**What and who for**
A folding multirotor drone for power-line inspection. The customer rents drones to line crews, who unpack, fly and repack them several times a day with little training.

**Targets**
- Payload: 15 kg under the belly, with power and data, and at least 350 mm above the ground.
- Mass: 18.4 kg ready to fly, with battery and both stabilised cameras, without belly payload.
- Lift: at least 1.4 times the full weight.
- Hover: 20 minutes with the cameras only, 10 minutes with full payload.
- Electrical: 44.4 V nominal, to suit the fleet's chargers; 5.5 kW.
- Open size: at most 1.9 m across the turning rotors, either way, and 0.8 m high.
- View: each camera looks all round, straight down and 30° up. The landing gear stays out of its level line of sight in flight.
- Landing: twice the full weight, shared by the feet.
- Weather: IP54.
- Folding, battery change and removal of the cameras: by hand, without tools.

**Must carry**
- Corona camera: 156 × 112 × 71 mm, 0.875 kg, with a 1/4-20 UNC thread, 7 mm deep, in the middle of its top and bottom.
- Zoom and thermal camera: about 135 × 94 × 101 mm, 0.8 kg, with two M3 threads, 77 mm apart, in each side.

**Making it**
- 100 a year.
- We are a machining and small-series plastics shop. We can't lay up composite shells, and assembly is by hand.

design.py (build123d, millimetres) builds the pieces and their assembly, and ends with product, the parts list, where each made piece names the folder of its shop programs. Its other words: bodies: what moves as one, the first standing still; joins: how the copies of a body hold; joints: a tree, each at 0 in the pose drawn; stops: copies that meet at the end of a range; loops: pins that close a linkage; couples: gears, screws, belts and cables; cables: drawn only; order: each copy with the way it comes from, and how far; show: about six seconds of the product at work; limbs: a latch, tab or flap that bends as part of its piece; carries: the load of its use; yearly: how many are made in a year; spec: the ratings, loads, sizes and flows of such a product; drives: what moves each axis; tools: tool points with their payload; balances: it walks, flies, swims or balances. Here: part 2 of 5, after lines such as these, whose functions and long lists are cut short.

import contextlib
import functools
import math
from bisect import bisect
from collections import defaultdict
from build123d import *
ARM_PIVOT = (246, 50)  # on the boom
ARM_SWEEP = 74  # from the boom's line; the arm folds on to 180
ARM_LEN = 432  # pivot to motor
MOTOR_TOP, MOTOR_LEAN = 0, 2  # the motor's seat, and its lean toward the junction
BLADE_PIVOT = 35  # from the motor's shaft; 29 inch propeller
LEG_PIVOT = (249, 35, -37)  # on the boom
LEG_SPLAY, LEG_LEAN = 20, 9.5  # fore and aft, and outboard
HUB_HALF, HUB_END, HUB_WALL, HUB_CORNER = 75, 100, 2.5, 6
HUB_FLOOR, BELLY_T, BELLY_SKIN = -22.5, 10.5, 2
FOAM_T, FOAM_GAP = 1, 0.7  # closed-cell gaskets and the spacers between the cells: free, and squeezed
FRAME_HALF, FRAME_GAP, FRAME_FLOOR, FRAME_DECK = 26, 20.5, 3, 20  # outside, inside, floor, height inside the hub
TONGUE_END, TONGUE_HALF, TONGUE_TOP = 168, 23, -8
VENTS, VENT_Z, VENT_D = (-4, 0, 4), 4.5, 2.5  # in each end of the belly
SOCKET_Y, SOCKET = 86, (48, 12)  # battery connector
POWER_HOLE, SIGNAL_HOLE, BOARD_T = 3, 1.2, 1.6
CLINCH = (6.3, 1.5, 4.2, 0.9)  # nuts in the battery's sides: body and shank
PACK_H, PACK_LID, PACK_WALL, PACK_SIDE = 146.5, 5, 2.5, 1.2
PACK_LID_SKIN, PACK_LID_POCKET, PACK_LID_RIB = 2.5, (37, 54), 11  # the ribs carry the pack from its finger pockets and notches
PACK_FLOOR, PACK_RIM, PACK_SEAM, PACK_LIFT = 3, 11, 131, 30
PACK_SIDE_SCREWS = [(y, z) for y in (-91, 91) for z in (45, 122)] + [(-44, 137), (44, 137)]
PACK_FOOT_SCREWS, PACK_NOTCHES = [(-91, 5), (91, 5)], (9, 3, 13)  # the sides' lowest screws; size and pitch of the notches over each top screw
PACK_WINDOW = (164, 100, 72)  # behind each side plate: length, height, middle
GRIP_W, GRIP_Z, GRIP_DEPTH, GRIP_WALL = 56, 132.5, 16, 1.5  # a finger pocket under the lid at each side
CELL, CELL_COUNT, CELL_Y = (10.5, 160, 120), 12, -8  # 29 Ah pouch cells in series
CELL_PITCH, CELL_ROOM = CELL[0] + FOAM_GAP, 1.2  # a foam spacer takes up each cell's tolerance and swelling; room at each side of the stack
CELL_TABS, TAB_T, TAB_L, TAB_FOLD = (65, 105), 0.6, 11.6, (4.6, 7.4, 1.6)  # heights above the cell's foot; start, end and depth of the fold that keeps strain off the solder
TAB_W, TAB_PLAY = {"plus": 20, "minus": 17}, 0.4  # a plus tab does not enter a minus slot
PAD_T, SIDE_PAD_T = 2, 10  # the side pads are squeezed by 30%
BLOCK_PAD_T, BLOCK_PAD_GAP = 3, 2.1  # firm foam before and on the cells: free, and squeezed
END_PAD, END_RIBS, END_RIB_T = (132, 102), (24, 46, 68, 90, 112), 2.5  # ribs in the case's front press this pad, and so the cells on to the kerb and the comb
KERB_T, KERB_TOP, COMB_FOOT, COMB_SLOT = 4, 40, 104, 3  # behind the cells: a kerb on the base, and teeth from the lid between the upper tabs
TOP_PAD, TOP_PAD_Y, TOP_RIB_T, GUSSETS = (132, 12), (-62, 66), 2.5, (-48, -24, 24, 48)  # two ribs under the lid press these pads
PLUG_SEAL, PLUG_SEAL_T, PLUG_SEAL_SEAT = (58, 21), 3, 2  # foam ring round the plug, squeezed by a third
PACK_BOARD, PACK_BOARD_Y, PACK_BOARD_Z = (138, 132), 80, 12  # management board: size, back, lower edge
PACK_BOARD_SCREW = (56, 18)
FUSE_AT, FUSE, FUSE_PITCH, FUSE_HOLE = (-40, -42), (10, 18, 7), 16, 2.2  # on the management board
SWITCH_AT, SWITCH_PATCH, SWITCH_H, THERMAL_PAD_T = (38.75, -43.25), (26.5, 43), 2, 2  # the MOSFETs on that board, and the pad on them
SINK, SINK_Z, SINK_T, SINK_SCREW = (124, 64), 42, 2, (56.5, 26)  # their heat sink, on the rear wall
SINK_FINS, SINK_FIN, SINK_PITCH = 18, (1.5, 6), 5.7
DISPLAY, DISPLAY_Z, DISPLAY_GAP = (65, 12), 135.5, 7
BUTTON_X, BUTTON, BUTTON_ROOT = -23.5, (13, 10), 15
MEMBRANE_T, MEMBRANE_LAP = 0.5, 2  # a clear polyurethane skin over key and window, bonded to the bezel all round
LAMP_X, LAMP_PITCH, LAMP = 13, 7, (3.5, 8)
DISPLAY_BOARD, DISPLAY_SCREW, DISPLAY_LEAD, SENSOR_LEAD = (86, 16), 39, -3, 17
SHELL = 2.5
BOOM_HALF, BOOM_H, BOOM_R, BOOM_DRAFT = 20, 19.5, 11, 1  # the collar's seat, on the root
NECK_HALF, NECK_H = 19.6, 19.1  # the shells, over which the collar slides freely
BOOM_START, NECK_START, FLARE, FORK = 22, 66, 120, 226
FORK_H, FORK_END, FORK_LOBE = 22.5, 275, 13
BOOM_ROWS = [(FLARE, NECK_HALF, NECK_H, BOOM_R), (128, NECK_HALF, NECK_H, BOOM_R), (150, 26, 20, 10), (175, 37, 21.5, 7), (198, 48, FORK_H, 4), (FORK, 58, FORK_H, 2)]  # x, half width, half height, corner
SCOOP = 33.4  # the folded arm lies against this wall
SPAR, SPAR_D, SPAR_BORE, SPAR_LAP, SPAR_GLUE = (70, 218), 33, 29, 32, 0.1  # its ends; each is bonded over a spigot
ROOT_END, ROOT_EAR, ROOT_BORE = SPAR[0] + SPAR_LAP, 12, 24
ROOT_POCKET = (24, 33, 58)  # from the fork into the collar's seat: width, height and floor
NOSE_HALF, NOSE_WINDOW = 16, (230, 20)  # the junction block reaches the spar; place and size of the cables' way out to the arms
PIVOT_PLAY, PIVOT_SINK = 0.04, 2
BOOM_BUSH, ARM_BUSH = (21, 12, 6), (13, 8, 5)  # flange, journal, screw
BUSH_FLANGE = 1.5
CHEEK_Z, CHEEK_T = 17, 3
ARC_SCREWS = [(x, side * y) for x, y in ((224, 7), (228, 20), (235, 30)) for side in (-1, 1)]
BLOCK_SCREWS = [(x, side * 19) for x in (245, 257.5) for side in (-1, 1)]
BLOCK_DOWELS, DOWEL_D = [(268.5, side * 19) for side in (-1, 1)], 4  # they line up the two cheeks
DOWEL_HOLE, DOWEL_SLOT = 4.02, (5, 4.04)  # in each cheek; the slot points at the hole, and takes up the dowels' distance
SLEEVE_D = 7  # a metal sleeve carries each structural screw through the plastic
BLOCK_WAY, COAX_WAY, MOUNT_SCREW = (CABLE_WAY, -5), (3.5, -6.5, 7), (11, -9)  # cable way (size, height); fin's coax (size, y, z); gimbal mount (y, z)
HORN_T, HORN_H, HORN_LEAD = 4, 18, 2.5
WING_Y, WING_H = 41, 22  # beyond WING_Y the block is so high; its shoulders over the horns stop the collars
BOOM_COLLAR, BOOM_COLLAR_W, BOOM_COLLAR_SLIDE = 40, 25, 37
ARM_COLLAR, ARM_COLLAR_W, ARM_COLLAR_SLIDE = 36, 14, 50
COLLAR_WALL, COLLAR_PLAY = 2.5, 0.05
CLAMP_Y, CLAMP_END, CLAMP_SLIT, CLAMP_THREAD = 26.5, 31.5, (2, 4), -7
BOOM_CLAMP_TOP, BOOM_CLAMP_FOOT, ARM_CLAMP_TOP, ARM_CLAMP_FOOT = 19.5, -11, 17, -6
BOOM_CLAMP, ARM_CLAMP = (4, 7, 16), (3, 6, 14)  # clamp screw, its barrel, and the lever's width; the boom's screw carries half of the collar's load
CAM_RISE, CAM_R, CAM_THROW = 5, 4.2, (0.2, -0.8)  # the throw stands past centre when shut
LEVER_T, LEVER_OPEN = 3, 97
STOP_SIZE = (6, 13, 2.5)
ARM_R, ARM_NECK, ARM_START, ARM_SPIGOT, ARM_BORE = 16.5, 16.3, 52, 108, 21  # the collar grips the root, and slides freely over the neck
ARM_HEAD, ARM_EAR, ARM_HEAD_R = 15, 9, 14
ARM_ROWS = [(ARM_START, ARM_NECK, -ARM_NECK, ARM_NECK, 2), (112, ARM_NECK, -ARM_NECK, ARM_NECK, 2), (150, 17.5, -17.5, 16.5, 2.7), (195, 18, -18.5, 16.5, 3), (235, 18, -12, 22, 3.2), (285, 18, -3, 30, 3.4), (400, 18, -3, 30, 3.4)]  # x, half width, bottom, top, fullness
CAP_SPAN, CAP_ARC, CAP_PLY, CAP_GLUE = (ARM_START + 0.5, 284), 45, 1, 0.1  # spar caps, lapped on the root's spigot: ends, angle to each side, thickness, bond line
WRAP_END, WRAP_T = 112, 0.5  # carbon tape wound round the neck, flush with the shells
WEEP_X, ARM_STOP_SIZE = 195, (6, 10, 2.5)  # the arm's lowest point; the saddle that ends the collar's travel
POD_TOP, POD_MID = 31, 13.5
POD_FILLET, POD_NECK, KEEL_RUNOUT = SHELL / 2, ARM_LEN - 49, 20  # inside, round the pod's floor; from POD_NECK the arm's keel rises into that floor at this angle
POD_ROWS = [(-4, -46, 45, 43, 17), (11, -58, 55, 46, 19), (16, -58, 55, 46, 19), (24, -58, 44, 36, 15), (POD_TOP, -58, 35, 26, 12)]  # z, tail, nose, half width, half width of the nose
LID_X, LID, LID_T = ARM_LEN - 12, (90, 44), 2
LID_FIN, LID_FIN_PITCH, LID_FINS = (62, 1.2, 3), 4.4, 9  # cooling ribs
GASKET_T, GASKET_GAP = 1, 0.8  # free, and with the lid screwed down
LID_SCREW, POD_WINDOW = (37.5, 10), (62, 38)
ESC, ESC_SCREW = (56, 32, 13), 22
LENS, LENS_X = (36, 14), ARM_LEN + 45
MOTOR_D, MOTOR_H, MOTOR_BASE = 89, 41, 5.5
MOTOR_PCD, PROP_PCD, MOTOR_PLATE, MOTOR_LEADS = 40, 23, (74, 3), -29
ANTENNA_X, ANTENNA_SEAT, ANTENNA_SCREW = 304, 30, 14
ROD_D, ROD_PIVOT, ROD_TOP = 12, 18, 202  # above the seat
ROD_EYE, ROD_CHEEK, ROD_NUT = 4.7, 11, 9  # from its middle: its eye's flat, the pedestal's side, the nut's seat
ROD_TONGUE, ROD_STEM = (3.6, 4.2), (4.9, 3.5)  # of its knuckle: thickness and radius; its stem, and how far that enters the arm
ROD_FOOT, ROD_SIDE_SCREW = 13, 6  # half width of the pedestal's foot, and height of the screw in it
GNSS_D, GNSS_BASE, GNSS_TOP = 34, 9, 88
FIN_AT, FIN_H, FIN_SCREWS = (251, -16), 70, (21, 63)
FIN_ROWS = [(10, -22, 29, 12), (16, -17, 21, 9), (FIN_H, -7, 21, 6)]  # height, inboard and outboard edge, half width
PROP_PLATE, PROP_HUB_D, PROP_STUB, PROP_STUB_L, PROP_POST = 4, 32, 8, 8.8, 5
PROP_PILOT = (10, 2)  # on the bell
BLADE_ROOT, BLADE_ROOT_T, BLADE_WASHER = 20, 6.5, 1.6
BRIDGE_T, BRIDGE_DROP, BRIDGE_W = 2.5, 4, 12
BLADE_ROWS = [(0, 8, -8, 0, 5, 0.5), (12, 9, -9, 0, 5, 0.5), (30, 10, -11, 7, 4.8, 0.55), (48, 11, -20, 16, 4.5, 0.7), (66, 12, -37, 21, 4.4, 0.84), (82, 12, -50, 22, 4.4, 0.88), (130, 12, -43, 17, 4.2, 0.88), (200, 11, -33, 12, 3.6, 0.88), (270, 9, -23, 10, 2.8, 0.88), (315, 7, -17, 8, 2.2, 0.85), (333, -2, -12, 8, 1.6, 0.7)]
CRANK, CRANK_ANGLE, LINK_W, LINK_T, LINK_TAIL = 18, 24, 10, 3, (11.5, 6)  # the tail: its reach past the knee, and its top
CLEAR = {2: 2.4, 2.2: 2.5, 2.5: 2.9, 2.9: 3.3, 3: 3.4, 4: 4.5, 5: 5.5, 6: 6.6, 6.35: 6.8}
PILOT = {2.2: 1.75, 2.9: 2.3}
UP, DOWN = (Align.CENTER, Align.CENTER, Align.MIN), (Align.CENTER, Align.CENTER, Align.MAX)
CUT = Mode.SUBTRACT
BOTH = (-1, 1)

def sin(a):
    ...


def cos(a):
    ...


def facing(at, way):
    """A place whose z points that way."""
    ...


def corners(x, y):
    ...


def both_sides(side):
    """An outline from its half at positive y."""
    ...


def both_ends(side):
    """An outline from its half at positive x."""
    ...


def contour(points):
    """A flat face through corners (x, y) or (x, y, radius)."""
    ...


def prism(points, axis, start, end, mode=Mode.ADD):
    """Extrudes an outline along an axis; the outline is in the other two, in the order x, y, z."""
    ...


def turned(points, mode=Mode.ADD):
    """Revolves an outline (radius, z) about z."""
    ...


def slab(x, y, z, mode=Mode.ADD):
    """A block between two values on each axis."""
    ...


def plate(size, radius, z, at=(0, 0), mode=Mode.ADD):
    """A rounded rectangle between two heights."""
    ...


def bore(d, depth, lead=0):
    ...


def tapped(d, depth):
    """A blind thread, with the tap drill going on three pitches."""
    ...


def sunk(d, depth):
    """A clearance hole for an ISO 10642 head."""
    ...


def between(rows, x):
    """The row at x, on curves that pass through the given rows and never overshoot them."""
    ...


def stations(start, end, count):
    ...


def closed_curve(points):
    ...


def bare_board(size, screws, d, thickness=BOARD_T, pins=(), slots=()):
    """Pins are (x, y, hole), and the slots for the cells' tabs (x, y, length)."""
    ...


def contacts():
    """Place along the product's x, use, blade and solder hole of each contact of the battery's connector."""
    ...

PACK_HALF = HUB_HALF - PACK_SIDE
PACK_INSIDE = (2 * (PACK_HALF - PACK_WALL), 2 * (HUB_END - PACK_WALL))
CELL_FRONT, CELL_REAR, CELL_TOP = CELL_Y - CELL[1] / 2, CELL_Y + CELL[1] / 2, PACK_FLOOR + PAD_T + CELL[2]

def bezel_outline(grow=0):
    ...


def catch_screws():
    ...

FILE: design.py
def make_battery_lid():
    """Its lugs reach down inside the case, its ribs and comb hold the cells down and forward, and a slot steadies the management board."""
    half, roof, foot, (long, wide) = PACK_INSIDE[0] / 2 - 0.2, PACK_H + PACK_LID - 1, CELL_TOP + BLOCK_PAD_GAP, TOP_PAD
    with BuildPart() as lid:
        plate((2 * HUB_HALF + 2, 2 * HUB_END + 2), 3, (PACK_H, PACK_H + PACK_LID))
        chamfer(lid.edges().group_by(Axis.Z)[-1], 0.8)
        for i in (-1, 0, 1):  # pockets
            for j in (-1, 0, 1):
                plate(PACK_LID_POCKET, 4, (PACK_H, PACK_H + PACK_LID - PACK_LID_SKIN), (i * (PACK_LID_POCKET[0] + PACK_LID_RIB), j * (PACK_LID_POCKET[1] + PACK_LID_RIB)), CUT)
        for end in BOTH:  # finger notches
            prism(both_ends([(17, PACK_H), (14, PACK_H + 3.5)]), "y", end * (HUB_END + 1), end * (HUB_END - 2), CUT)
        for side in BOTH:
            slab((side * (PACK_HALF - GRIP_DEPTH - GRIP_WALL), side * PACK_HALF), (-GRIP_W / 2 - 2, GRIP_W / 2 + 2), (GRIP_Z - GRIP_WALL, PACK_H + PACK_LID - 1))
            prism([(i * GRIP_W / 2, z, 3) for i, z in ((1, GRIP_Z), (1, PACK_H), (-1, PACK_H), (-1, GRIP_Z))], "x", side * (PACK_HALF - GRIP_DEPTH), side * PACK_HALF, CUT)
            for y, z in PACK_SIDE_SCREWS[4:]:
                slab((side * half, side * (half - 7)), (y - 6, y + 6), (z - 4, PACK_H + PACK_LID - 1))
                with Locations(facing((side * half, y, z), (side, 0, 0))):
                    bore(PILOT[2.2], 6.3)
        for y in TOP_PAD_Y:
            slab((-long / 2, long / 2), (y - wide / 2, y + wide / 2), (foot, foot + 2))
        slab((-long / 2, long / 2), (TOP_PAD_Y[0] - TOP_RIB_T / 2, TOP_PAD_Y[0] + TOP_RIB_T / 2), (foot, roof))
        prism([(CELL_REAR, roof), (CELL_REAR, COMB_FOOT + 3), (CELL_REAR + 1.5, COMB_FOOT), (CELL_REAR + KERB_T, COMB_FOOT), (CELL_REAR + KERB_T, roof)], "x", -long / 2 + 3, long / 2 - 3)
        for x in GUSSETS:
            prism([(CELL_REAR, foot), (CELL_REAR - wide, foot), (CELL_REAR - 3 * wide, roof), (CELL_REAR, roof)], "x", x - TOP_RIB_T / 2, x + TOP_RIB_T / 2)
        with Locations(*[(x, CELL_REAR, CELL_TOP - 2) for x in TAB_COLUMNS]):
            Box(COMB_SLOT, 2 * KERB_T, CELL_TOP - COMB_FOOT, align=DOWN, mode=CUT)
        for x in (DISPLAY_LEAD, SENSOR_LEAD):
            slab((x - 2.4, x + 2.4), (CELL_FRONT, PACK_BOARD_Y), (COMB_FOOT, DISPLAY_Z + 3), CUT)
        top = PACK_BOARD_Z + PACK_BOARD[1]
        slab((-20, 20), (PACK_BOARD_Y - 2.2, PACK_BOARD_Y + BOARD_T + 2.2), (top - 2, PACK_H + PACK_LID - 1))
        slab((-20, 20), (PACK_BOARD_Y - 0.2, PACK_BOARD_Y + BOARD_T + 0.2), (top - 2, top + 0.3), CUT)
    return lid.part


def make_battery_side():
    """Keeps the stack of cells under light pressure; x runs along the pack and y up."""
    with BuildPart() as side:
        plate((2 * (HUB_END - HUB_CORNER), PACK_H - 0.4), 3, (0, PACK_SIDE), (0, PACK_H / 2))
        prism(both_ends([(GRIP_W / 2, GRIP_Z, 3), (GRIP_W / 2, PACK_H)]), "z", 0, PACK_SIDE, CUT)
        for y in [y + end * PACK_NOTCHES[2] / 2 for y, _ in PACK_SIDE_SCREWS[4:] for end in BOTH]:
            plate((PACK_NOTCHES[0], 2 * PACK_NOTCHES[1]), 1, (0, PACK_SIDE), (y, PACK_H), CUT)
        with Locations(*[(y, z, PACK_SIDE) for y, z in PACK_SIDE_SCREWS + PACK_FOOT_SCREWS]):
            bore(CLEAR[2.2], PACK_SIDE)
        with Locations(*[(y, z, PACK_SIDE) for y, z in catch_screws()]):
            bore(CLINCH[2], PACK_SIDE)
    return side.part


def make_cell_pad():
    with BuildPart() as pad:
        plate((CELL_PITCH * CELL_COUNT, CELL[1]), 3, (0, PAD_T))
    return pad.part


def make_cell_spacer():
    with BuildPart() as pad:
        plate((CELL[1] - 6, CELL[2] - 6), 3, (0, FOAM_T))
    return pad.part


def make_side_pad():
    with BuildPart() as pad:
        plate((CELL[1] - 12, PACK_WINDOW[1] - 6), 10, (0, SIDE_PAD_T))
    return pad.part


def make_end_pad():
    with BuildPart() as pad:
        plate(END_PAD, 3, (0, BLOCK_PAD_T))
    return pad.part


def make_top_pad():
    with BuildPart() as pad:
        plate(TOP_PAD, 3, (0, BLOCK_PAD_T))
    return pad.part


def make_plug_seal():
    with BuildPart() as seal:
        plate(PLUG_SEAL, 3, (0, PLUG_SEAL_T))
        plate((SOCKET[0] + 2, SOCKET[1] + 2), 2, (0, PLUG_SEAL_T), mode=CUT)
    return seal.part


def tab_poles(k):
    """The poles of a cell's lower and upper tab; neighbours are of opposite hand, so that each pair of like rows is one link of the series."""
    return ("plus", "minus") if k % 2 else ("minus", "plus")


def pouch_cell(k):
    start, end, depth = TAB_FOLD
    line = [(0, 0), (0, start), (depth, (start + end) / 2), (0, end), (0, TAB_L)]
    tab = [(x + side * TAB_T / 2, CELL[1] / 2 + y) for side in BOTH for x, y in line[::side]]
    with BuildPart() as cell:
        Box(*CELL, align=UP)
        chamfer(cell.edges().filter_by(Axis.Y), 1.5)
        for z, pole in zip(CELL_TABS, tab_poles(k)):  # each tab passes a plated slot of the board, and is soldered from the front
            prism(tab, "z", z - TAB_W[pole] / 2, z + TAB_W[pole] / 2)
    return cell.part


def make_cell():
    return pouch_cell(0)


def make_mirrored_cell():
    return pouch_cell(1)


PACK_BOARD_MID = PACK_BOARD_Z + PACK_BOARD[1] / 2
PACK_BOARD_HOLES = [(side * PACK_BOARD_SCREW[0], PACK_BOARD_SCREW[1] - PACK_BOARD_MID) for side in BOTH]
TAB_COLUMNS, TAB_ROWS = [((CELL_COUNT - 1) / 2 - k) * CELL_PITCH for k in range(CELL_COUNT)], [PACK_FLOOR + PAD_T + z - PACK_BOARD_MID for z in CELL_TABS]
PLUG_ROW = 6 - PACK_BOARD[1] / 2


def tab_slots(k):
    return [(TAB_COLUMNS[k], y, TAB_W[pole] + TAB_T + TAB_PLAY) for y, pole in zip(TAB_ROWS, tab_poles(k))]


def make_battery_board():
    """It faces the rear, so that its x runs against the product's."""
    pins = [(-x, PLUG_ROW, hole) for x, _, _, hole in contacts()] + [(FUSE_AT[0] + side * FUSE_PITCH / 2, FUSE_AT[1], FUSE_HOLE) for side in BOTH]
    return bare_board(PACK_BOARD, PACK_BOARD_HOLES, 3.2, pins=pins, slots=[slot for k in range(CELL_COUNT) for slot in tab_slots(k)])


def make_pack_fuse():
    with BuildPart() as fuse:
        plate(FUSE[:2], 1, (0.3, FUSE[2]))
        for side in BOTH:
            slab((side * (FUSE[0] / 2 - 1), side * (FUSE_PITCH / 2 + 3)), (-7, 7), (0, 1))
    return fuse.part


def make_thermal_pad():
    with BuildPart() as pad:
        plate(SWITCH_PATCH, 1, (0, THERMAL_PAD_T))
    return pad.part


SINK_REACH = HUB_END - PACK_BOARD_Y - BOARD_T - SWITCH_H - THERMAL_PAD_T


def make_heat_sink():
    """Its block reaches through the case to the MOSFETs, and its fins stand in the rotors' wash; its origin is on the case, and z points out."""
    with BuildPart() as sink:
        plate(SINK, 4, (0, SINK_T))
        plate(SWITCH_PATCH, 1, (-SINK_REACH, 0), (SWITCH_AT[0], PACK_BOARD_MID + SWITCH_AT[1] - SINK_Z))
        with Locations((0, 0, SINK_T)), GridLocations(SINK_PITCH, 1, SINK_FINS, 1):
            Box(SINK_FIN[0], SINK[1], SINK_FIN[1], align=UP)
        with Locations(*[(x, y, SINK_T) for x, y in corners(*SINK_SCREW)]):
            bore(CLEAR[2.9], SINK_T)
    return sink.part


def lamp_places():
    return [LAMP_X + (k - 1.5) * LAMP_PITCH for k in range(4)]


def make_battery_bezel():
    """Carries window, button, lamps and display board; it stands 1 proud of the case."""
    front, back = -1 - HUB_END, 1 - HUB_END
    with BuildPart() as bezel:
        prism(bezel_outline(), "y", front, back)
        prism([(i * DISPLAY[0] / 2, DISPLAY_Z + j * DISPLAY[1] / 2, 2.5) for i, j in ((1, 1), (-1, 1), (-1, -1), (1, -1))], "y", front, front + 1, CUT)
        with Locations(*[facing((side * DISPLAY_SCREW, back + DISPLAY_GAP, DISPLAY_Z), (0, 1, 0)) for side in BOTH]):
            Cylinder(2.8, DISPLAY_GAP, align=DOWN)
            bore(PILOT[2.2], 6)
        with Locations((BUTTON_X, back, DISPLAY_Z)):
            Box(BUTTON[0] + 0.4, 4, BUTTON[1] + 0.4, mode=CUT)
        with Locations(*[(x, back, DISPLAY_Z) for x in lamp_places()]):
            Box(LAMP[0] + 0.3, 4, LAMP[1] + 0.3, mode=CUT)
    return bezel.part


def make_display_window():
    with BuildPart() as window:
        plate((DISPLAY[0] - 0.4, DISPLAY[1] - 0.2), 2.5, (0, 1))
        plate((BUTTON[0] + 0.2, BUTTON[1] - 1), 2, (0, 1), (BUTTON_X, 0), CUT)
        for x in lamp_places():
            plate((LAMP[0] + 0.3, LAMP[1] + 0.3), 1.8, (0, 1), (x, 0), CUT)
    return window.part


def make_key_membrane():
    with BuildPart() as skin:
        plate([size + 2 * MEMBRANE_LAP for size in DISPLAY], 2.5 + MEMBRANE_LAP, (0, MEMBRANE_T))
    return skin.part


def make_power_button():
    """A key on a sprung tongue, whose foot is bonded behind the bezel; z points out."""
    with BuildPart() as button:
        plate((BUTTON[0] - 0.4, BUTTON[1] - 1.6), 2, (-0.3, 2))
        plate((BUTTON[0] + 3, BUTTON[1] + 3), 2, (-1.2, -0.3))
        slab((0, BUTTON_ROOT + 2), (-4, 4), (-1.2, -0.3))
        slab((BUTTON_ROOT + 1, BUTTON_ROOT + 6), (-6, 6), (-1.8, 0))
        Cylinder(2, DISPLAY_GAP - 5.4, align=DOWN)
    return button.part


def make_light_guide():
    with BuildPart() as guide:
        plate((4 * LAMP_PITCH + 2, LAMP[1] + 4), 1, (-1.2, 0), (LAMP_X, 0))
        for x in lamp_places():
            plate(LAMP, 1.7, (-DISPLAY_GAP + 2, 2), (x, 0))
    return guide.part


def make_display_board():
    return bare_board(DISPLAY_BOARD, [(side * DISPLAY_SCREW, 0) for side in BOTH], 2.4)


# ---- Boom
def boom_section(x, half, high, corner, foot=0):
    """The upper half of the boom's outline, with its draft."""
    lean = math.tan(math.radians(BOOM_DRAFT))
    return Plane.YZ.offset(x) * contour(both_ends([(half - foot * lean, foot), (half - high * lean, high, corner)]))


@functools.cache
def boom_form():
    """The outside of one half shell."""
    x, y = ARM_PIVOT
    with BuildPart() as form:
        extrude(boom_section(NECK_START, NECK_HALF, NECK_H, BOOM_R), amount=FLARE - NECK_START)
        loft([boom_section(*between(BOOM_ROWS, at)) for at in stations(FLARE, FORK, 15)])
        prism(both_sides([(FORK, BOOM_ROWS[-1][1] - 0.5), (x + 9, y + FORK_LOBE + 5, FORK_LOBE), (FORK_END, 42, 6)]), "z", FORK_H - SHELL - 1, FORK_H)
    return form.part


@functools.cache
def boom_hollow():
    """The room inside a half shell, the scoops in which the folded arms lie, and the open fork."""
    rows = [between(BOOM_ROWS, at) for at in stations(FLARE, FORK, 15)]
    with BuildPart() as hollow:
        extrude(boom_section(NECK_START - 6, NECK_HALF - SHELL, NECK_H - SHELL, BOOM_R - SHELL, -1), amount=FLARE - NECK_START + 6)
        loft([boom_section(x, min(half - SHELL, SCOOP - SHELL), high - SHELL, max(corner - SHELL, 2), -1) for x, half, high, corner in rows])
        for side in BOTH:
            loft([Plane.YZ.offset(x) * contour([(side * (SCOOP + 0.3 * (SCOOP > half)), -1), (side * (SCOOP + 0.6), high - SHELL, 5), (side * 75, high - SHELL), (side * 76, -1)]) for x, half, high, _ in [between(BOOM_ROWS, at) for at in stations(160, FORK, 8)]])
        slab((FORK, FORK_END + 8), (-76, 76), (-1, FORK_H - SHELL))
    return hollow.part


def fork_holes():
    """Place and size of the holes through the skins."""
    return [*[(at, CLEAR[3]) for at in ARC_SCREWS], *[(at, SLEEVE_D + 0.1) for at in BLOCK_SCREWS], *[((ARM_PIVOT[0], side * ARM_PIVOT[1]), ARM_BUSH[1] + 0.5) for side in BOTH]]


def make_boom_shell():
    """Upper and lower half are the same piece; they are abraded, primed, and bonded to root, spar and cheeks."""
    with BuildPart() as shell:
        add(boom_form())
        add(boom_hollow(), mode=CUT)
        for (x, y), d in fork_holes():
            with Locations((x, y, FORK_H)):
                bore(d, SHELL + 0.5)
    return shell.part


def spar_spigot():
    Cylinder(SPAR_BORE / 2 - SPAR_GLUE, SPAR_LAP, align=UP)


def make_boom_root():
    """A fork that turns in the lug, a seat for the collar, a step that locates the shells, and a spigot that is bonded into the spar."""
    ear, high, lean = FRAME_GAP - 0.2, BOOM_H - 0.5, BOOM_H * math.tan(math.radians(BOOM_DRAFT))
    half, top = NECK_HALF - SHELL - 0.3, NECK_H - SHELL - 0.15
    with BuildPart() as root:
        prism([(BOOM_START, -high), (BOOM_START, high), (-high, high, high), (-high, -high, high)], "y", -ear, ear)
        prism(both_ends([(BOOM_HALF - lean, -BOOM_H, BOOM_R), (BOOM_HALF, 0), (BOOM_HALF - lean, BOOM_H, BOOM_R)]), "x", BOOM_START, NECK_START)
        prism(both_ends([(half, -top, BOOM_R - SHELL), (half, top, BOOM_R - SHELL)]), "x", NECK_START, SPAR[0])
        with Locations(facing((SPAR[0], 0, 0), (1, 0, 0))):
            spar_spigot()
        prism(both_sides([(-high, ROOT_EAR), (13, ROOT_EAR, 5.5)]), "z", -high, high, CUT)
        prism(both_ends([(ROOT_POCKET[0] / 2, -ROOT_POCKET[1] / 2, 8.2), (ROOT_POCKET[0] / 2, ROOT_POCKET[1] / 2, 8.2)]), "x", -high, ROOT_POCKET[2], CUT)
        with Locations(facing((ROOT_END, 0, 0), (1, 0, 0))):
            bore(ROOT_BORE, ROOT_END, 0.6)
        with Locations(*[facing((0, side * ear, 0), (0, side, 0)) for side in BOTH]):
            bore(BOOM_BUSH[1], PIVOT_SINK)
            bore(BOOM_BUSH[2], ear - ROOT_EAR)
    return root.part


def pivot_bush(flange, journal, screw, length):
    """A screw clamps it to the link; it turns with the link in the cheek."""
    r, hole = (journal - PIVOT_PLAY) / 2, CLEAR[screw] / 2 - 0.2
    with BuildPart() as bush:
        turned([(hole, -length), (r - 0.4, -length), (r, 0.4 - length), (r, 0), (flange / 2, 0), (flange / 2, BUSH_FLANGE - 0.5), (flange / 2 - 0.5, BUSH_FLANGE), (hole, BUSH_FLANGE)])
    return bush.part


def make_boom_bush():
    return pivot_bush(*BOOM_BUSH, FRAME_HALF - FRAME_GAP + 0.3 + PIVOT_SINK)


def make_arm_bush():
    return pivot_bush(*ARM_BUSH, FORK_H - CHEEK_Z + 0.3 + PIVOT_SINK)


def make_cheek_plate():
    """Lies under the fork's skin and carries both arm pivots."""
    x, y = ARM_PIVOT
    with BuildPart() as cheek:
        prism(both_sides([(216, 26, 4), (FORK + 1, 26, 5.5), (FORK + 1, BOOM_ROWS[-1][1] - 1, 2), (x + 9, y + FORK_LOBE + 4.5, FORK_LOBE), (FORK_END - 0.5, 42, 6)]), "z", 0, CHEEK_T)
        plate((34, 26), 6, (0, CHEEK_T), (250, 0), CUT)
        with Locations(*[(x, side * y, CHEEK_T) for side in BOTH]):
            bore(ARM_BUSH[1], CHEEK_T, 0.3)
        with Locations(*[(*at, CHEEK_T) for at in BLOCK_SCREWS]):
            bore(CLEAR[4], CHEEK_T)
        with Locations((*BLOCK_DOWELS[0], CHEEK_T)):
            bore(DOWEL_HOLE, CHEEK_T)
        with BuildSketch():
            with Locations(BLOCK_DOWELS[1]):
                SlotOverall(*DOWEL_SLOT, rotation=90)
        extrude(amount=CHEEK_T, mode=CUT)
        with Locations(*[(*at, CHEEK_T) for at in ARC_SCREWS]):
            bore(3, CHEEK_T)
    return cheek.part


def beside_arm(along, outboard):
    """A point of the boom's plan, from the pivot of its rear arm."""
    return ARM_PIVOT[0] + along * cos(ARM_SWEEP) + outboard * sin(ARM_SWEEP), ARM_PIVOT[1] + along * sin(ARM_SWEEP) - outboard * cos(ARM_SWEEP)

def make_junction_block():
    """Spaces the cheeks and is bonded into the spar; its horns stop the open arms, and their bevelled tips turn the collars true."""
    tip, (window, size) = ARM_COLLAR + ARM_COLLAR_W, NOSE_WINDOW
    back = window + size / 2 + 0.5
    with BuildPart() as block:
        prism(both_sides([(back, 24, 3), (253, 24, 6), (*beside_arm(-17, ARM_R), 6), beside_arm(ARM_COLLAR, ARM_R), beside_arm(ARM_COLLAR, ARM_R + HORN_T), (*beside_arm(ARM_COLLAR - 3.5, ARM_R + HORN_T), 2.6), (*beside_arm(ARM_COLLAR - 3.5, ARM_R + 8), 1), (FORK_END, 46, 10)]), "z", -CHEEK_Z, CHEEK_Z)
        prism(both_sides([(SPAR[1], NOSE_HALF), (back, NOSE_HALF, 2.6), (back, 20), (back + 1, 20)]), "z", -NOSE_HALF, NOSE_HALF)
        with Locations(facing((SPAR[1], 0, 0), (-1, 0, 0))):
            spar_spigot()
        with Locations(facing((SPAR[1] - SPAR_LAP, 0, 0), (-1, 0, 0))):
            bore(ROOT_BORE, window + 6 - SPAR[1] + SPAR_LAP, 0.6)
        with Locations(facing((window, 24, 0), (0, 1, 0))):
            bore(size, 48)
        horn = [beside_arm(ARM_COLLAR - 1, ARM_R), beside_arm(tip, ARM_R), beside_arm(tip, ARM_R + HORN_T - 0.8), beside_arm(tip - 2, ARM_R + HORN_T), beside_arm(ARM_COLLAR - 1, ARM_R + HORN_T)]
        for side in BOTH:
            prism([(x, side * y) for x, y in horn], "z", -HORN_H / 2, HORN_H / 2)
            x, y = beside_arm(tip, ARM_R + HORN_T / 2)
            with Locations(*[Pos(x, side * y, end * HORN_H / 2) * Rot(0, 0, side * ARM_SWEEP) * Rot(0, 45, 0) for end in BOTH]):
                Box(HORN_LEAD / cos(45), 2 * HORN_T, HORN_LEAD / cos(45), mode=CUT)
            plate((11, 14), 5.2, (-CHEEK_Z, CHEEK_Z), (267, side * 31), CUT)
            for end in BOTH:
                slab((back, FORK_END + 10), (side * WING_Y, side * 2 * ARM_PIVOT[1]), (end * WING_H / 2, end * CHEEK_Z), CUT)
            with Locations(facing((FORK_END, side * MOUNT_SCREW[0], MOUNT_SCREW[1]), (1, 0, 0))):
                tapped(4, 9)
        plate((18, 27), 5.2, (-CHEEK_Z, CHEEK_Z), (253, 0), CUT)
        with Locations(facing((FORK_END, 0, BLOCK_WAY[1]), (1, 0, 0))):
            bore(BLOCK_WAY[0], FORK_END - window - 5)
        with Locations(facing((FORK_END, *COAX_WAY[1:]), (1, 0, 0))):
            bore(COAX_WAY[0], FORK_END - window - 5)
        with Locations(*[facing((*at, end * CHEEK_Z), (0, 0, end)) for at in BLOCK_SCREWS for end in BOTH]):
            tapped(4, 11)
        with Locations(*[(*at, CHEEK_Z) for at in BLOCK_DOWELS]):
            bore(DOWEL_D - 0.01, 2 * CHEEK_Z)
    return block.part


def clamp_ears(width, top, foot, flank):
    """Two ears across a slit, on the collar's +y side."""
    prism([(14, foot - 3), (flank, foot - 3), (flank, foot, 2.6), (CLAMP_END, foot, 3), (CLAMP_END, top), (6, top)], "x", 0, width)


def clamp_holes(width, top, screw):
    slab((0, width), (10, CLAMP_END), CLAMP_SLIT, CUT)
    with Locations((width / 2, CLAMP_Y, top)):
        bore(CLEAR[screw], top - CLAMP_SLIT[1])
        tapped(screw, top - CLAMP_THREAD)


def make_boom_collar():
    """Slides over the lug's tongue and holds the boom down in it."""
    half, high, foot = BOOM_HALF + COLLAR_PLAY, BOOM_H + COLLAR_PLAY, HUB_FLOOR - COLLAR_PLAY
    wide, step = TONGUE_HALF + 0.1, TONGUE_TOP + 0.1
    with BuildPart() as collar:
        prism(both_ends([(wide + COLLAR_WALL, foot - COLLAR_WALL, 2), (wide + COLLAR_WALL, step + 3), (half + COLLAR_WALL, step + 6, 3), (half + COLLAR_WALL, high + COLLAR_WALL, BOOM_R + COLLAR_WALL)]), "x", 0, BOOM_COLLAR_W)
        clamp_ears(BOOM_COLLAR_W, BOOM_CLAMP_TOP, BOOM_CLAMP_FOOT, wide + COLLAR_WALL)
        prism(both_ends([(wide, foot), (wide, step + 2, 2.6), (half, step + 3), (half, 0), (half - 0.3, high, BOOM_R)]), "x", 0, BOOM_COLLAR_W, CUT)
        with Locations(*[facing((BOOM_COLLAR_W, side * (wide - 1.3), foot + 1.3), (1, 0, 0)) for side in BOTH]):
            bore(4.2, BOOM_COLLAR_W)  # corner reliefs
        clamp_holes(BOOM_COLLAR_W, BOOM_CLAMP_TOP, BOOM_CLAMP[0])
    return collar.part


def make_arm_collar():
    """Slides over the junction's horn and holds the arm against it."""
    way, high = ARM_R + HORN_T + COLLAR_PLAY, HORN_H / 2 + COLLAR_PLAY
    with BuildPart() as collar:
        with Locations(facing((ARM_COLLAR_W, 0, 0), (1, 0, 0))):
            Cylinder(ARM_R + COLLAR_WALL + 0.5, ARM_COLLAR_W, align=DOWN)
        prism([(8, -16), (way + 3, -13, 3), (way + 3, 0), (8, 0)], "x", 0, ARM_COLLAR_W)
        clamp_ears(ARM_COLLAR_W, ARM_CLAMP_TOP, ARM_CLAMP_FOOT, way + 3)
        with Locations(facing((ARM_COLLAR_W, 0, 0), (1, 0, 0))):
            bore(2 * (ARM_R + COLLAR_PLAY), ARM_COLLAR_W, 0.7)
        with Locations(facing((0, 0, 0), (-1, 0, 0))):
            bore(2 * (ARM_R + COLLAR_PLAY), 1, 0.7)
        slab((0, ARM_COLLAR_W), (0, way), (-high, high), CUT)
        with Locations(*[facing((ARM_COLLAR_W, way - 1, side * (high - 1)), (1, 0, 0)) for side in BOTH]):
            bore(3.2, ARM_COLLAR_W)  # corner reliefs
        clamp_holes(ARM_COLLAR_W, ARM_CLAMP_TOP, ARM_CLAMP[0])
    return collar.part


def cam_lever(tail, screw, barrel, wide):
    """Origin on its barrel; the cam bears on the ear below, and its heel meets the ear when open."""
    (y, z), slot = CAM_THROW, screw + 0.1  # the slot clears the screw's head
    with BuildPart() as lever:
        with Locations(facing((0, y, z), (1, 0, 0))):
            Cylinder(CAM_R, wide)
        prism([(y + CAM_R, z), (y + CAM_R, CAM_RISE), *tail, (y - CAM_R, z)], "x", -wide / 2, wide / 2)
        fillet(lever.edges().filter_by(Axis.X).sort_by_distance((0, y - CAM_R, z))[0], 2.6)
        with Locations(facing((wide / 2, 0, 0), (1, 0, 0))):
            bore(barrel + 0.1, wide)
        prism([(-slot, 6), (slot, 6), (slot, -5.5, 2.1), (-slot, -5.5, 2.1)], "z", -CAM_RISE - 1, CAM_RISE, CUT)
    return lever.part


def make_boom_lever():
    rest = BOOM_H + COLLAR_PLAY + COLLAR_WALL - BOOM_CLAMP_TOP - CAM_RISE
    far, r = -CLAMP_Y - BOOM_HALF - COLLAR_WALL - 0.3, BOOM_R + COLLAR_WALL
    return cam_lever([(-8, CAM_RISE, 10), (-24, rest + LEVER_T, 20), (far - LEVER_T, rest + LEVER_T, r + LEVER_T), (far - LEVER_T, -24, 1.4), (far, -24, 1.4), (far, rest, r), (-20, rest, 8), (-12, CAM_THROW[1], 8)], *BOOM_CLAMP)


def make_arm_lever():
    rest = ARM_R + COLLAR_WALL + 0.5 - ARM_CLAMP_TOP - CAM_RISE
    return cam_lever([(-8, CAM_RISE, 10), (-35, rest + LEVER_T + 0.5, 16), (-46, -7, 1.2), (-44, -9.5, 1.2), (-34, rest, 14), (-20, rest, 8), (-12, CAM_THROW[1], 8)], *ARM_CLAMP)


def lever_barrel_blank(clamp=ARM_CLAMP):
    r, half = clamp[1] / 2, clamp[2] / 2
    with BuildPart() as blank:
        turned([(0, -half), (r - 0.4, -half), (r, 0.4 - half), (r, half - 0.4), (r - 0.4, half), (0, half)])
    return blank.part


def make_lever_barrel(clamp=ARM_CLAMP):
    """The lever's pin. The clamp screw passes through it and bears on its flat; turning the screw sets the grip."""
    screw, d, _ = clamp
    r = d / 2
    with BuildPart() as barrel:
        add(lever_barrel_blank(clamp))
        slab((r - 1, r), (-r, r), (-screw, screw), CUT)
        with Locations(facing((r - 1, 0, 0), (1, 0, 0))):
            bore(screw + 0.1, d)
    return barrel.part


def make_boom_lever_barrel():
    return make_lever_barrel(BOOM_CLAMP)


def make_collar_stop():
    with BuildPart() as stop:
        plate(STOP_SIZE[:2], STOP_SIZE[0] / 2 - 0.1, (0, STOP_SIZE[2]))
        fillet(stop.edges().group_by(Axis.Z)[-1], 0.8)
    return stop.part


def fin_screws():
    """Their seats, sunk in the mast's inboard edge."""
    (low, start, *_), (high, end, *_) = FIN_ROWS[1:]
    return [facing((start + (end - start) * (z - low) / (high - low), 0, z), (low - high, 0, end - start)) * Pos(0, 0, -1.8) for z in FIN_SCREWS]


def make_fin_housing():
    """Hollow mast of the identification antenna; its origin is on the junction's skin."""
    x, y = FIN_AT
    with BuildPart() as fin:
        prism([(-29, -14, 3), (31, -14, 3), (31, 12, 3), (15, 25, 3), (-29, 25, 3)], "z", 0, 10)
        loft([Plane.XY.offset(z) * contour([(x0, -half, 1.5), (x1, -half, 1.5), (x1, half, 1.5), (x0, half, 1.5)]) for z, x0, x1, half in FIN_ROWS], ruled=True)
        loft([Plane.XY.offset(z) * contour([(x0, -half), (x1, -half), (x1, half), (x0, half)]) for z, x0, x1, half in ((0, -15, 19, 7), (16, -15, 19, 7), (FIN_H - 2, -5, 19, 4))], ruled=True, mode=CUT)
        with Locations(*fin_screws()):
            Cylinder(3.4, 6.5, align=DOWN)
            Cylinder(2.3, 2, align=UP, mode=CUT)
            bore(PILOT[2.2], 5.2)
        slab((18, 31), (0, 6), (0, 5), CUT)  # way of the coax
        with Locations(*[(at[0] - x, at[1] - y, 2.6) for at in ARC_SCREWS + BLOCK_SCREWS]):
            bore(8.4, 2.6)  # over the heads of the fork's screws
    return fin.part


def make_fin_antenna():
    with BuildPart() as antenna:
        slab((18, 19), (-3.5, 3.5), (18, FIN_H - 8))
    return antenna.part


# ---- Arm
def motor_seat():
    return Location((ARM_LEN, 0, MOTOR_TOP), (0, -MOTOR_LEAN, 0))


def arm_section(x, half, low, high, full, wall=0):
    rays = [(sin(15 * k), cos(15 * k)) for k in range(24)]
    reach = [(abs(y) ** full + abs(z) ** full) ** (-1 / full) for y, z in rays]
    return closed_curve([(x, (half - wall) * r * y, (low + high) / 2 + ((high - low) / 2 - wall) * r * z) for (y, z), r in zip(rays, reach)])


def pod_plan(z, tail, nose, half, tip, wall=0):
    side = [(tail + wall, tip + 2 - wall / 2), (wall / 2 - 22, half - wall), (21 - wall / 2, half - wall), (nose - wall, tip - wall / 2)]
    return Plane.XY.offset(z) * contour(both_sides([(ARM_LEN + x, y, 16 - wall) for x, y in side]))


def arm_stations(wall):
    return stations(ARM_START - 2 * wall, ARM_ROWS[-1][0], 24)


@functools.cache
def arm_form(wall=0):
    """The outside of arm and pod; with a wall, the room inside."""
    rows = [*POD_ROWS[:3], (POD_ROWS[3][0] - wall / 2, *POD_ROWS[3][1:]), (POD_TOP - wall, *POD_ROWS[4][1:])]
    with BuildPart() as pod:
        loft([pod_plan(*row, wall) for row in rows], ruled=True)
        split(bisect_by=Plane(motor_seat()).offset(wall))
        if wall:
            fillet(pod.faces().sort_by(Axis.Z)[0].edges(), POD_FILLET)
    with BuildPart() as form:
        loft([arm_section(*between(ARM_ROWS, x), wall) for x in arm_stations(wall)])
        split(bisect_by=Plane((POD_NECK, 0, ARM_ROWS[-1][2]), z_dir=(-sin(KEEL_RUNOUT), 0, cos(KEEL_RUNOUT))).offset(wall))
        add(pod.part)
        if not wall:
            with Locations(facing((WRAP_END, 0, 0), (1, 0, 0))):  # bed of the wrap
                add(make_ring(2 * (ARM_NECK - WRAP_T), 2 * ARM_R + 2, WRAP_END), rotation=(180, 0, 0), mode=CUT)
    return form.part


@functools.cache
def arm_below():
    """All that lies under the parting, which follows the arm's widest line."""
    middle = [(x, sum(between(ARM_ROWS, x)[2:4]) / 2) for x in stations(ARM_ROWS[1][0], ARM_ROWS[5][0], 12)]
    with BuildPart() as below:
        with BuildSketch(Plane.XZ):
            with BuildLine():
                Spline(*middle, tangents=[(1, 0), (1, 0)])
                Polyline(middle[-1], (ARM_LEN + 125, POD_MID), (ARM_LEN + 125, -70), (0, -70), (0, 0), middle[0])
            make_face()
        extrude(amount=90, both=True)
    return below.part


def arm_bosses():
    """Place and top of the screw bosses under the upper shell."""
    return [*[((LID_X + x, y), POD_TOP) for x, y in corners(*LID_SCREW)], *[((ANTENNA_X + side * ANTENNA_SCREW, 0), ANTENNA_SEAT) for side in BOTH]]


SPIGOT_R = ARM_NECK - SHELL - CAP_PLY - 2 * CAP_GLUE


def neck_pads():
    """Between the spar caps the shells reach in to the spigot."""
    edge, inner = (ARM_NECK - SHELL) * sin(CAP_ARC) + 0.4, SPIGOT_R + 0.15
    with BuildPart() as pads:
        revolve(contour([(0, inner), (ARM_SPIGOT, inner), (ARM_SPIGOT + 10, ARM_NECK), (0, ARM_NECK)]), Axis.X)
        prism(both_ends([(edge - 0.3, -ARM_R), (edge + 0.5, 0), (edge - 0.3, ARM_R)]), "x", 0, ARM_SPIGOT + 10, CUT)
    return pads.part


@functools.cache
def arm_hollow():
    """The room with its bosses, and the windows for lid and lamp."""
    with BuildPart() as hollow:
        add(arm_form(SHELL))
        add(neck_pads(), mode=CUT)
        with Locations(*[(*at, top - 1) for at, top in arm_bosses()]):
            Cone(2.6, 2.9, 6, align=DOWN, mode=CUT)
        with BuildSketch(Plane.XY.offset(POD_TOP - 6)):
            with Locations((LID_X, 0)):
                RectangleRounded(POD_WINDOW[0] + 0.6, POD_WINDOW[1] + 0.6, 5)
        extrude(amount=9, taper=3)
        with BuildSketch(Plane.YZ.offset(LENS_X)):
            with Locations((0, POD_MID)):
                SlotOverall(*LENS)
        extrude(amount=18)
    return hollow.part


@functools.cache
def arm_shell():
    with BuildPart() as shell:
        add(arm_form())
        add(arm_hollow(), mode=CUT)
    return shell.part


def spar_cap(way):
    """Unidirectional carbon tape, laid in epoxy along the crown (way 1) or the keel of the arm, and bonded to the root's spigot."""
    def band(x, half, low, high, full):
        rays = [(sin(a), way * cos(a)) for a in stations(-CAP_ARC, CAP_ARC, 7)]
        reach = [(abs(y) ** full + abs(z) ** full) ** (-1 / full) for y, z in rays]
        outer, inner = ([Vector(x, (half - wall) * r * y, (low + high) / 2 + ((high - low) / 2 - wall) * r * z) for (y, z), r in zip(rays, reach)] for wall in (SHELL + CAP_GLUE, SHELL + CAP_GLUE + CAP_PLY))
        return Face(Wire([Edge.make_spline(outer), Edge.make_line(outer[-1], inner[-1]), Edge.make_spline(inner[::-1]), Edge.make_line(inner[0], outer[0])]))

    with BuildPart() as cap:
        loft([band(*between(ARM_ROWS, x)) for x in arm_stations(SHELL)])
        slab(CAP_SPAN, (-ARM_R, ARM_R), (-POD_TOP, POD_TOP), Mode.INTERSECT)
    return cap.part


def make_upper_spar_cap():
    return spar_cap(1)


WEEP_Z = between(ARM_ROWS, WEEP_X)[2]


def weep_hole():
    with Locations(facing((WEEP_X, 0, WEEP_Z - 0.1), (0, 0, -1))):
        bore(VENT_D, 2 * SHELL)


def make_lower_spar_cap():
    with BuildPart() as cap:
        add(spar_cap(-1))
        weep_hole()
    return cap.part


def make_neck_wrap():
    """Holds the shells' seams shut over the spigot; it is wound wet, and sanded flush."""
    return make_ring(2 * (ARM_NECK - WRAP_T), 2 * ARM_NECK, WRAP_END - ARM_START)


def make_arm_stop():
    """Its origin is on the arm's axis."""
    long, wide, high = ARM_STOP_SIZE
    with BuildPart() as stop:
        plate((long, wide), 2, (ARM_NECK - high, ARM_NECK + high))
        fillet(stop.edges().group_by(Axis.Z)[-1], 0.8)
        with Locations(facing((long, 0, 0), (1, 0, 0))):
            bore(2 * ARM_NECK + 0.1, 2 * long)
    return stop.part


def arm_top_holes():
    """Place, size and depth of the holes drilled down into the upper shell."""
    return [*[((*at, top + 0.1), PILOT[2.9], 7.6) for at, top in arm_bosses()], ((ANTENNA_X, 0, ANTENNA_SEAT + 0.1), 5, 3.5)]


def motor_holes(screw=SLEEVE_D + 0.1):
    """Place and size of the holes in the pod's floor, about the motor's axis."""
    return [*[(at, screw) for at in corners(MOTOR_PCD / 2 * cos(45), MOTOR_PCD / 2 * sin(45))], ((MOTOR_LEADS, 0), 10), ((0, 0), 20)]


def make_arm_top():
    with BuildPart() as shell:
        add(arm_shell())
        add(arm_below(), mode=CUT)
        for at, d, depth in arm_top_holes():
            with Locations(at):
                bore(d, depth)
    return shell.part


def make_arm_bottom():
    with BuildPart() as shell:
        add(arm_shell())
        add(arm_below(), mode=Mode.INTERSECT)
        for at, d in motor_holes():
            with Locations(motor_seat() * Pos(*at, SHELL + 0.5)):
                bore(d, SHELL + 1)
        weep_hole()
    return shell.part


def arm_root_blank():
    """The arm root as turned, along z."""
    spigot, head = SPIGOT_R, ARM_R + 1.5
    with BuildPart() as blank:
        turned([(0, -ARM_HEAD_R), (head, -ARM_HEAD_R), (head, ARM_HEAD - 1.5), (ARM_R, ARM_HEAD), (ARM_R, ARM_START), (spigot, ARM_START), (spigot, ARM_SPIGOT - 1), (spigot - 1, ARM_SPIGOT), (ARM_BORE / 2, ARM_SPIGOT), (ARM_BORE / 2, ARM_HEAD - 1), (0, ARM_HEAD - 1 - ARM_BORE / 2 * sin(20) / cos(20))])
    return blank.part


def make_arm_root():
    """A fork between the junction's cheeks, a seat for the collar, and a spigot that is bonded to the spar caps and the shells."""
    ear, r = CHEEK_Z - 0.2, ARM_HEAD_R
    with BuildPart() as root:
        with Locations(Rot(0, 90, 0)):
            add(arm_root_blank())
        with BuildPart(mode=Mode.INTERSECT):
            prism([(ARM_HEAD, -r), (ARM_HEAD, r), (-r, r, r), (-r, -r, r)], "z", -ear, ear)
            slab((ARM_HEAD, ARM_SPIGOT), (-ear, ear), (-ear, ear))
        prism(both_sides([(-r, ARM_EAR), (ARM_HEAD, ARM_EAR, 4.2)]), "y", -ear, ear, CUT)
        with Locations(*[facing((0, 0, side * ear), (0, 0, side)) for side in BOTH]):
            bore(ARM_BUSH[1], PIVOT_SINK)
            bore(ARM_BUSH[2], ear - ARM_EAR)
    return root.part


def make_motor_plate():
    with BuildPart() as seat:
        Cylinder(MOTOR_PLATE[0] / 2, MOTOR_PLATE[1], align=UP)
        for at, d in [*motor_holes(CLEAR[4]), *[((25 * cos(a), 25 * sin(a)), 16) for a in (-90, 0, 90)]]:
            with Locations((*at, MOTOR_PLATE[1])):
                bore(d, MOTOR_PLATE[1])
    return seat.part


def lid_outline():
    x, y = LID[0] / 2, LID[1] / 2
    return both_sides([(-x, y - 8, 4), (14 - x, y, 8), (x - 14, y, 8), (x, y - 10, 4)])


def make_pod_lid():
    """Bare aluminium: the speed controller hangs under it and is cooled by it."""
    with BuildPart() as lid:
        prism(lid_outline(), "z", 0, LID_T)
        for k in range(LID_FINS):  # the middle rib ends short of the screws
            y = (k - LID_FINS // 2) * LID_FIN_PITCH
            with Locations((0, y, LID_T)):
                Box(LID_FIN[0] if y else 2 * (ESC_SCREW - 5), *LID_FIN[1:], align=UP)
        with Locations(*[(x, y, LID_T) for x, y in corners(*LID_SCREW)], *[(side * ESC_SCREW, 0, LID_T) for side in BOTH]):
            bore(CLEAR[3], LID_T)
    return lid.part


def make_pod_gasket():
    with BuildPart() as gasket:
        prism(lid_outline(), "z", 0, GASKET_T)
        plate(POD_WINDOW, 5, (0, GASKET_T), mode=CUT)
        with Locations(*[(x, y, GASKET_T) for x, y in corners(*LID_SCREW)]):
            bore(CLEAR[3], GASKET_T)
    return gasket.part


def make_speed_controller():
    with BuildPart() as esc:
        plate(ESC[:2], 3, (-ESC[2], 0))
        chamfer(esc.edges().group_by(Axis.Z)[0], 1)
        with Locations(*[(side * ESC_SCREW, 0, 0) for side in BOTH]):
            bore(3, 5)
    return esc.part


def lens_form(rows=((0, -0.1), (10, -0.3), (11.5, -3), (12.5, -8))):
    with BuildPart() as form:
        for z, grow in rows:
            with BuildSketch(Plane.XY.offset(z)):
                SlotOverall(LENS[0] + 1.2 * grow, LENS[1] + grow)
        loft(ruled=True)
    return form.part


def lens_hollow():
    return lens_form(((0, -5.4), (9, -5.8), (10, -8)))


def make_lamp_lens():
    """Fills the window in the pod's nose; z points out."""
    with BuildPart() as lens:
        add(lens_form())
        add(lens_hollow(), mode=CUT)
    return lens.part


def make_lamp():
    with BuildPart() as lamp:
        plate((28, 11.5), 5, (-1.6, 0))
        with GridLocations(6, 1, 3, 1):
            Box(3.5, 3.5, 2, align=UP)
    return lamp.part


def antenna_foot():
    """Cuts the seat on the arm, the screw holes and the way of the coax."""
    _, half, low, high, full = ARM_ROWS[-1]
    extrude(arm_section(-40, half, low - ANTENNA_SEAT, high - ANTENNA_SEAT, full, -0.03), amount=80, dir=(1, 0, 0), mode=CUT)
    with Locations(*[(side * ANTENNA_SCREW, 0, 40) for side in BOTH]):
        bore(CLEAR[2.9], 42)
        bore(6, 37)
    with Locations((0, 0, 14)):
        bore(5, 16)


def make_rod_pedestal():
    """The rod stands against the back of the slot, and folds toward the pod."""
    with BuildPart() as pedestal:
        prism(both_sides([(-19, ROD_FOOT, 2), (28, ROD_FOOT, 2)]), "z", -3.5, 9)
        prism([(-19, 9), (21, 9), (21, 28), (-9, 28), (-19, 15)], "y", -ROD_CHEEK, ROD_CHEEK)
        prism(both_ends([(ROD_D / 2 + 0.3, ROD_PIVOT - ROD_D / 2, 2.4), (ROD_D / 2 + 0.3, 28)]), "x", -ROD_D / 2, 21, CUT)
        antenna_foot()
        with Locations(facing((0, ROD_CHEEK, ROD_PIVOT), (0, 1, 0))):
            bore(CLEAR[3], 2 * ROD_CHEEK)
        with Locations(facing((0, -ROD_CHEEK, ROD_PIVOT), (0, -1, 0))):
            bore(8.5, ROD_CHEEK - ROD_NUT)
        with Locations(facing((0, ROD_FOOT, ROD_SIDE_SCREW), (0, 1, 0))):
            bore(PILOT[2.2], 7.5)
    return pedestal.part


def make_rod_antenna():
    """Origin on its hinge."""
    r, top, slot = ROD_D / 2, ROD_TOP - ROD_PIVOT, ROD_TONGUE[0] + 0.2
    with BuildPart() as rod:
        turned([(0, 0), (r, 0), (r, top, 1.2), (0, top)])
        Sphere(r)
        for side in BOTH:
            slab((-r, r), (side * ROD_EYE, side * r), (-r, r), CUT)
        slab((-r, r), (-slot / 2, slot / 2), (-r, ROD_STEM[0] / 2 + 0.2), CUT)
        with Locations(facing((0, 0, 0), (0, 1, 0))):
            Cylinder(ROD_TONGUE[1] + 0.2, slot, mode=CUT)
            Cylinder(1.55, ROD_D, mode=CUT)
    return rod.part


def make_rod_knuckle():
    """The antenna's fixed half; origin on the hinge. The feed runs inside it, and the coax plugs on to its stem within the arm."""
    (thick, r), (d, depth) = ROD_TONGUE, ROD_STEM
    with BuildPart() as knuckle:
        with Locations((0, 0, -ROD_D / 2)):
            Cylinder(d / 2, ROD_PIVOT - ROD_D / 2 + depth, align=DOWN)
        slab((-d / 2, d / 2), (-thick / 2, thick / 2), (-ROD_D / 2, 0))
        with Locations(facing((0, 0, 0), (0, 1, 0))):
            Cylinder(r, thick)
            Cylinder(1.55, thick, mode=CUT)
    return knuckle.part


def make_gnss_base():
    with BuildPart() as base:
        plate((40, GNSS_D + 1), 10, (-6, GNSS_BASE))
        chamfer(base.edges().group_by(Axis.Z)[-1], 1.5)
        with Locations((0, 0, GNSS_BASE)):
            Cylinder(GNSS_D / 2 - 1.7, 4, align=UP)
        antenna_foot()
    return base.part


def make_gnss_radome():
    r, top = GNSS_D / 2, GNSS_TOP - GNSS_BASE
    with BuildPart() as radome:
        turned([(r + 0.5, 0), (r + 0.5, 2), (r - 0.4, 2.4), (r - 0.4, 4), (r, 4.4), (r, top - 26, 90), (r - 4, top, 4), (0, top), (0, top - 1.6), (r - 5.4, top - 1.6, 2.6), (r - 1.6, top - 26, 88), (r - 1.6, 0)])
    return radome.part


def make_gnss_antenna():
    with BuildPart() as antenna:
        turned([(0, 0), (13, 0), (13, 8), (12, 9), (11, 56, 3), (0, 56)])
    return antenna.part


# ---- Rotor; the motor's origin is its seat, and it hangs below
def make_motor_base():
    with BuildPart() as base:
        turned([(7.6, 0), (MOTOR_D / 2 - 1, 0), (MOTOR_D / 2, -1), (MOTOR_D / 2, -2.5), (MOTOR_D / 2 - 3, -3), (MOTOR_D / 2 - 3, -MOTOR_BASE), (24, -MOTOR_BASE), (24, -9), (17, -9), (17, -33), (7.6, -33)])
        with Locations(*[(*at, 0) for at, _ in motor_holes()[:4]]):
            bore(4, 8)
    return base.part


def make_motor_windings():
    with BuildPart() as stator:
        turned([(17, -11), (26, -11), (26, -7.5, 2), (39, -7.5, 2), (39, -11), (40, -11), (40, -31), (39, -31), (39, -34.5, 2), (26, -34.5, 2), (26, -31), (17, -31)])
        with Locations((0, 0, -20)), PolarLocations(35, 18):
            Box(14, 1.2, 32, mode=CUT)
    return stator.part


def make_motor_bell():
    r, top, pilot, tip = MOTOR_D / 2, -MOTOR_BASE - 0.5, PROP_PILOT[0] / 2, MOTOR_H + PROP_PILOT[1]
    grooves = [p for z in (top - 1.5, top - 4.5, 7 - MOTOR_H, 4 - MOTOR_H) for p in ((r, z), (r - 0.7, z), (r - 0.7, z - 1), (r, z - 1))]
    with BuildPart() as bell:
        turned([(0, -1), (7.5, -1), (7.5, -33.2), (16, -33.2), (18, 4.5 - MOTOR_H), (40.5, 4.5 - MOTOR_H), (40.5, top), (r, top), *grooves, (r, 1.5 - MOTOR_H), (r - 2, -MOTOR_H), (pilot, -MOTOR_H), (pilot, 0.4 - tip), (pilot - 0.4, -tip), (0, -tip)])
        with Locations((0, 0, -MOTOR_H)), PolarLocations(30, 6):
            Cylinder(9, 4.5, align=UP, mode=CUT)  # cooling windows
        with Locations((0, 0, 6 - MOTOR_H)), PolarLocations(PROP_PCD / 2, 4, 45):
            bore(3, 6)
    return bell.part


def make_prop_hub():
    """A bar with a stub for each blade, and a post against which the blades fold."""
    half = BLADE_ROOT / 2 - 1
    with BuildPart() as hub:
        plate((2 * (BLADE_PIVOT + half), 2 * half), half - 0.1, (-PROP_PLATE, 0))
        Cylinder(PROP_HUB_D / 2, PROP_PLATE, align=DOWN)
        fillet(hub.edges().filter_by(Axis.Z).filter_by(lambda e: abs(abs(e.center().Y) - half) < 0.01 and abs(e.center().X) < PROP_HUB_D / 2), 6)
        with Locations(*[(side * BLADE_PIVOT, 0, -PROP_PLATE) for side in BOTH]):
            Cylinder(PROP_STUB / 2, PROP_STUB_L, align=DOWN)
        with Locations(*[(side * BLADE_PIVOT, 0, 0) for side in BOTH]):
            bore(4, PROP_PLATE + PROP_STUB_L)
        with Locations((0, 0, -PROP_PLATE)):
            Cylinder(PROP_POST / 2, PROP_STUB_L + BRIDGE_DROP, align=DOWN)
        with Locations(*[facing((x, y, -PROP_PLATE), (0, 0, -1)) for x, y in corners(PROP_PCD / 2 * cos(45), PROP_PCD / 2 * sin(45))]):
            sunk(3, PROP_PLATE)
        bore(PROP_PILOT[0] + 0.05, PROP_PILOT[1] + 0.2)
    return hub.part


def make_prop_bridge():
    """Ties the ends of the two stubs together."""
    end, knee = BLADE_PIVOT + 8, BLADE_PIVOT - 9
    with BuildPart() as bridge:
        prism(both_ends([(knee - 8, -BRIDGE_DROP, 5.5), (knee, 0), (end, 0), (end, -BRIDGE_T), (knee + 1, -BRIDGE_T, 5.5), (knee - 7, -BRIDGE_DROP - BRIDGE_T, 6)]), "y", -BRIDGE_W / 2, BRIDGE_W / 2)
        with Locations(*[(side * BLADE_PIVOT, 0, 0) for side in BOTH]):
            bore(4.2, BRIDGE_T)
    return bridge.part


BLADE_STATIONS = stations(0, BLADE_ROWS[-1][0], 29)


def blade_section(x, lead, trail, pitch, thick, above):
    """A flat-bottomed aerofoil, sheared to its pitch so that it parts along its chord."""
    points = []
    for k in range(20):
        along, across = sin(18 * k), cos(18 * k)
        y = (lead + trail) / 2 + (lead - trail) / 2 * along
        points.append((x, y, y * sin(pitch) / cos(pitch) + thick * (above if across > 0 else above - 1) * abs(across) ** 0.8 * (0.95 + 0.3 * along)))
    return closed_curve(points)


@functools.cache
def blade_form():
    with BuildPart() as blade:
        loft([blade_section(*between(BLADE_ROWS, x)) for x in BLADE_STATIONS])
        turned([(0, -BLADE_ROOT_T / 2), (BLADE_ROOT / 2 - 0.2, -BLADE_ROOT_T / 2), (BLADE_ROOT / 2, -1), (BLADE_ROOT / 2, 1), (BLADE_ROOT / 2 - 0.2, BLADE_ROOT_T / 2), (0, BLADE_ROOT_T / 2)])
    return blade.part


def make_blade_ccw():
    with BuildPart() as blade:
        add(blade_form())
        with Locations((0, 0, BLADE_ROOT_T / 2)):
            bore(PROP_STUB + 0.1, BLADE_ROOT_T)
    return blade.part


def make_blade_cw():
    with BuildPart() as blade:
        add(mirror(make_blade_ccw(), Plane.XZ, mode=Mode.PRIVATE))
    return blade.part


# ---- Landing gear; the drive's pieces have their origin on the boom, abreast of the leg pivots
def leg_plane(side):
    """On the boom: origin at a leg's pivot, y along its axis; side is -1 for the leg at -y."""
    return Location((LEG_PIVOT[0], side * LEG_PIVOT[1], LEG_PIVOT[2]), (side * LEG_SPLAY, 0, 0))


def on_leg_plane(out, up):
    """The (y, z) of a point that lies so far out along the rear leg's axis, and so far above it."""
    return LEG_PIVOT[1] + out * cos(LEG_SPLAY) - up * sin(LEG_SPLAY), LEG_PIVOT[2] + out * sin(LEG_SPLAY) + up * cos(LEG_SPLAY)


def crank_pin(fold=0):
    return CRANK * sin(CRANK_ANGLE - fold), -CRANK * cos(CRANK_ANGLE - fold)
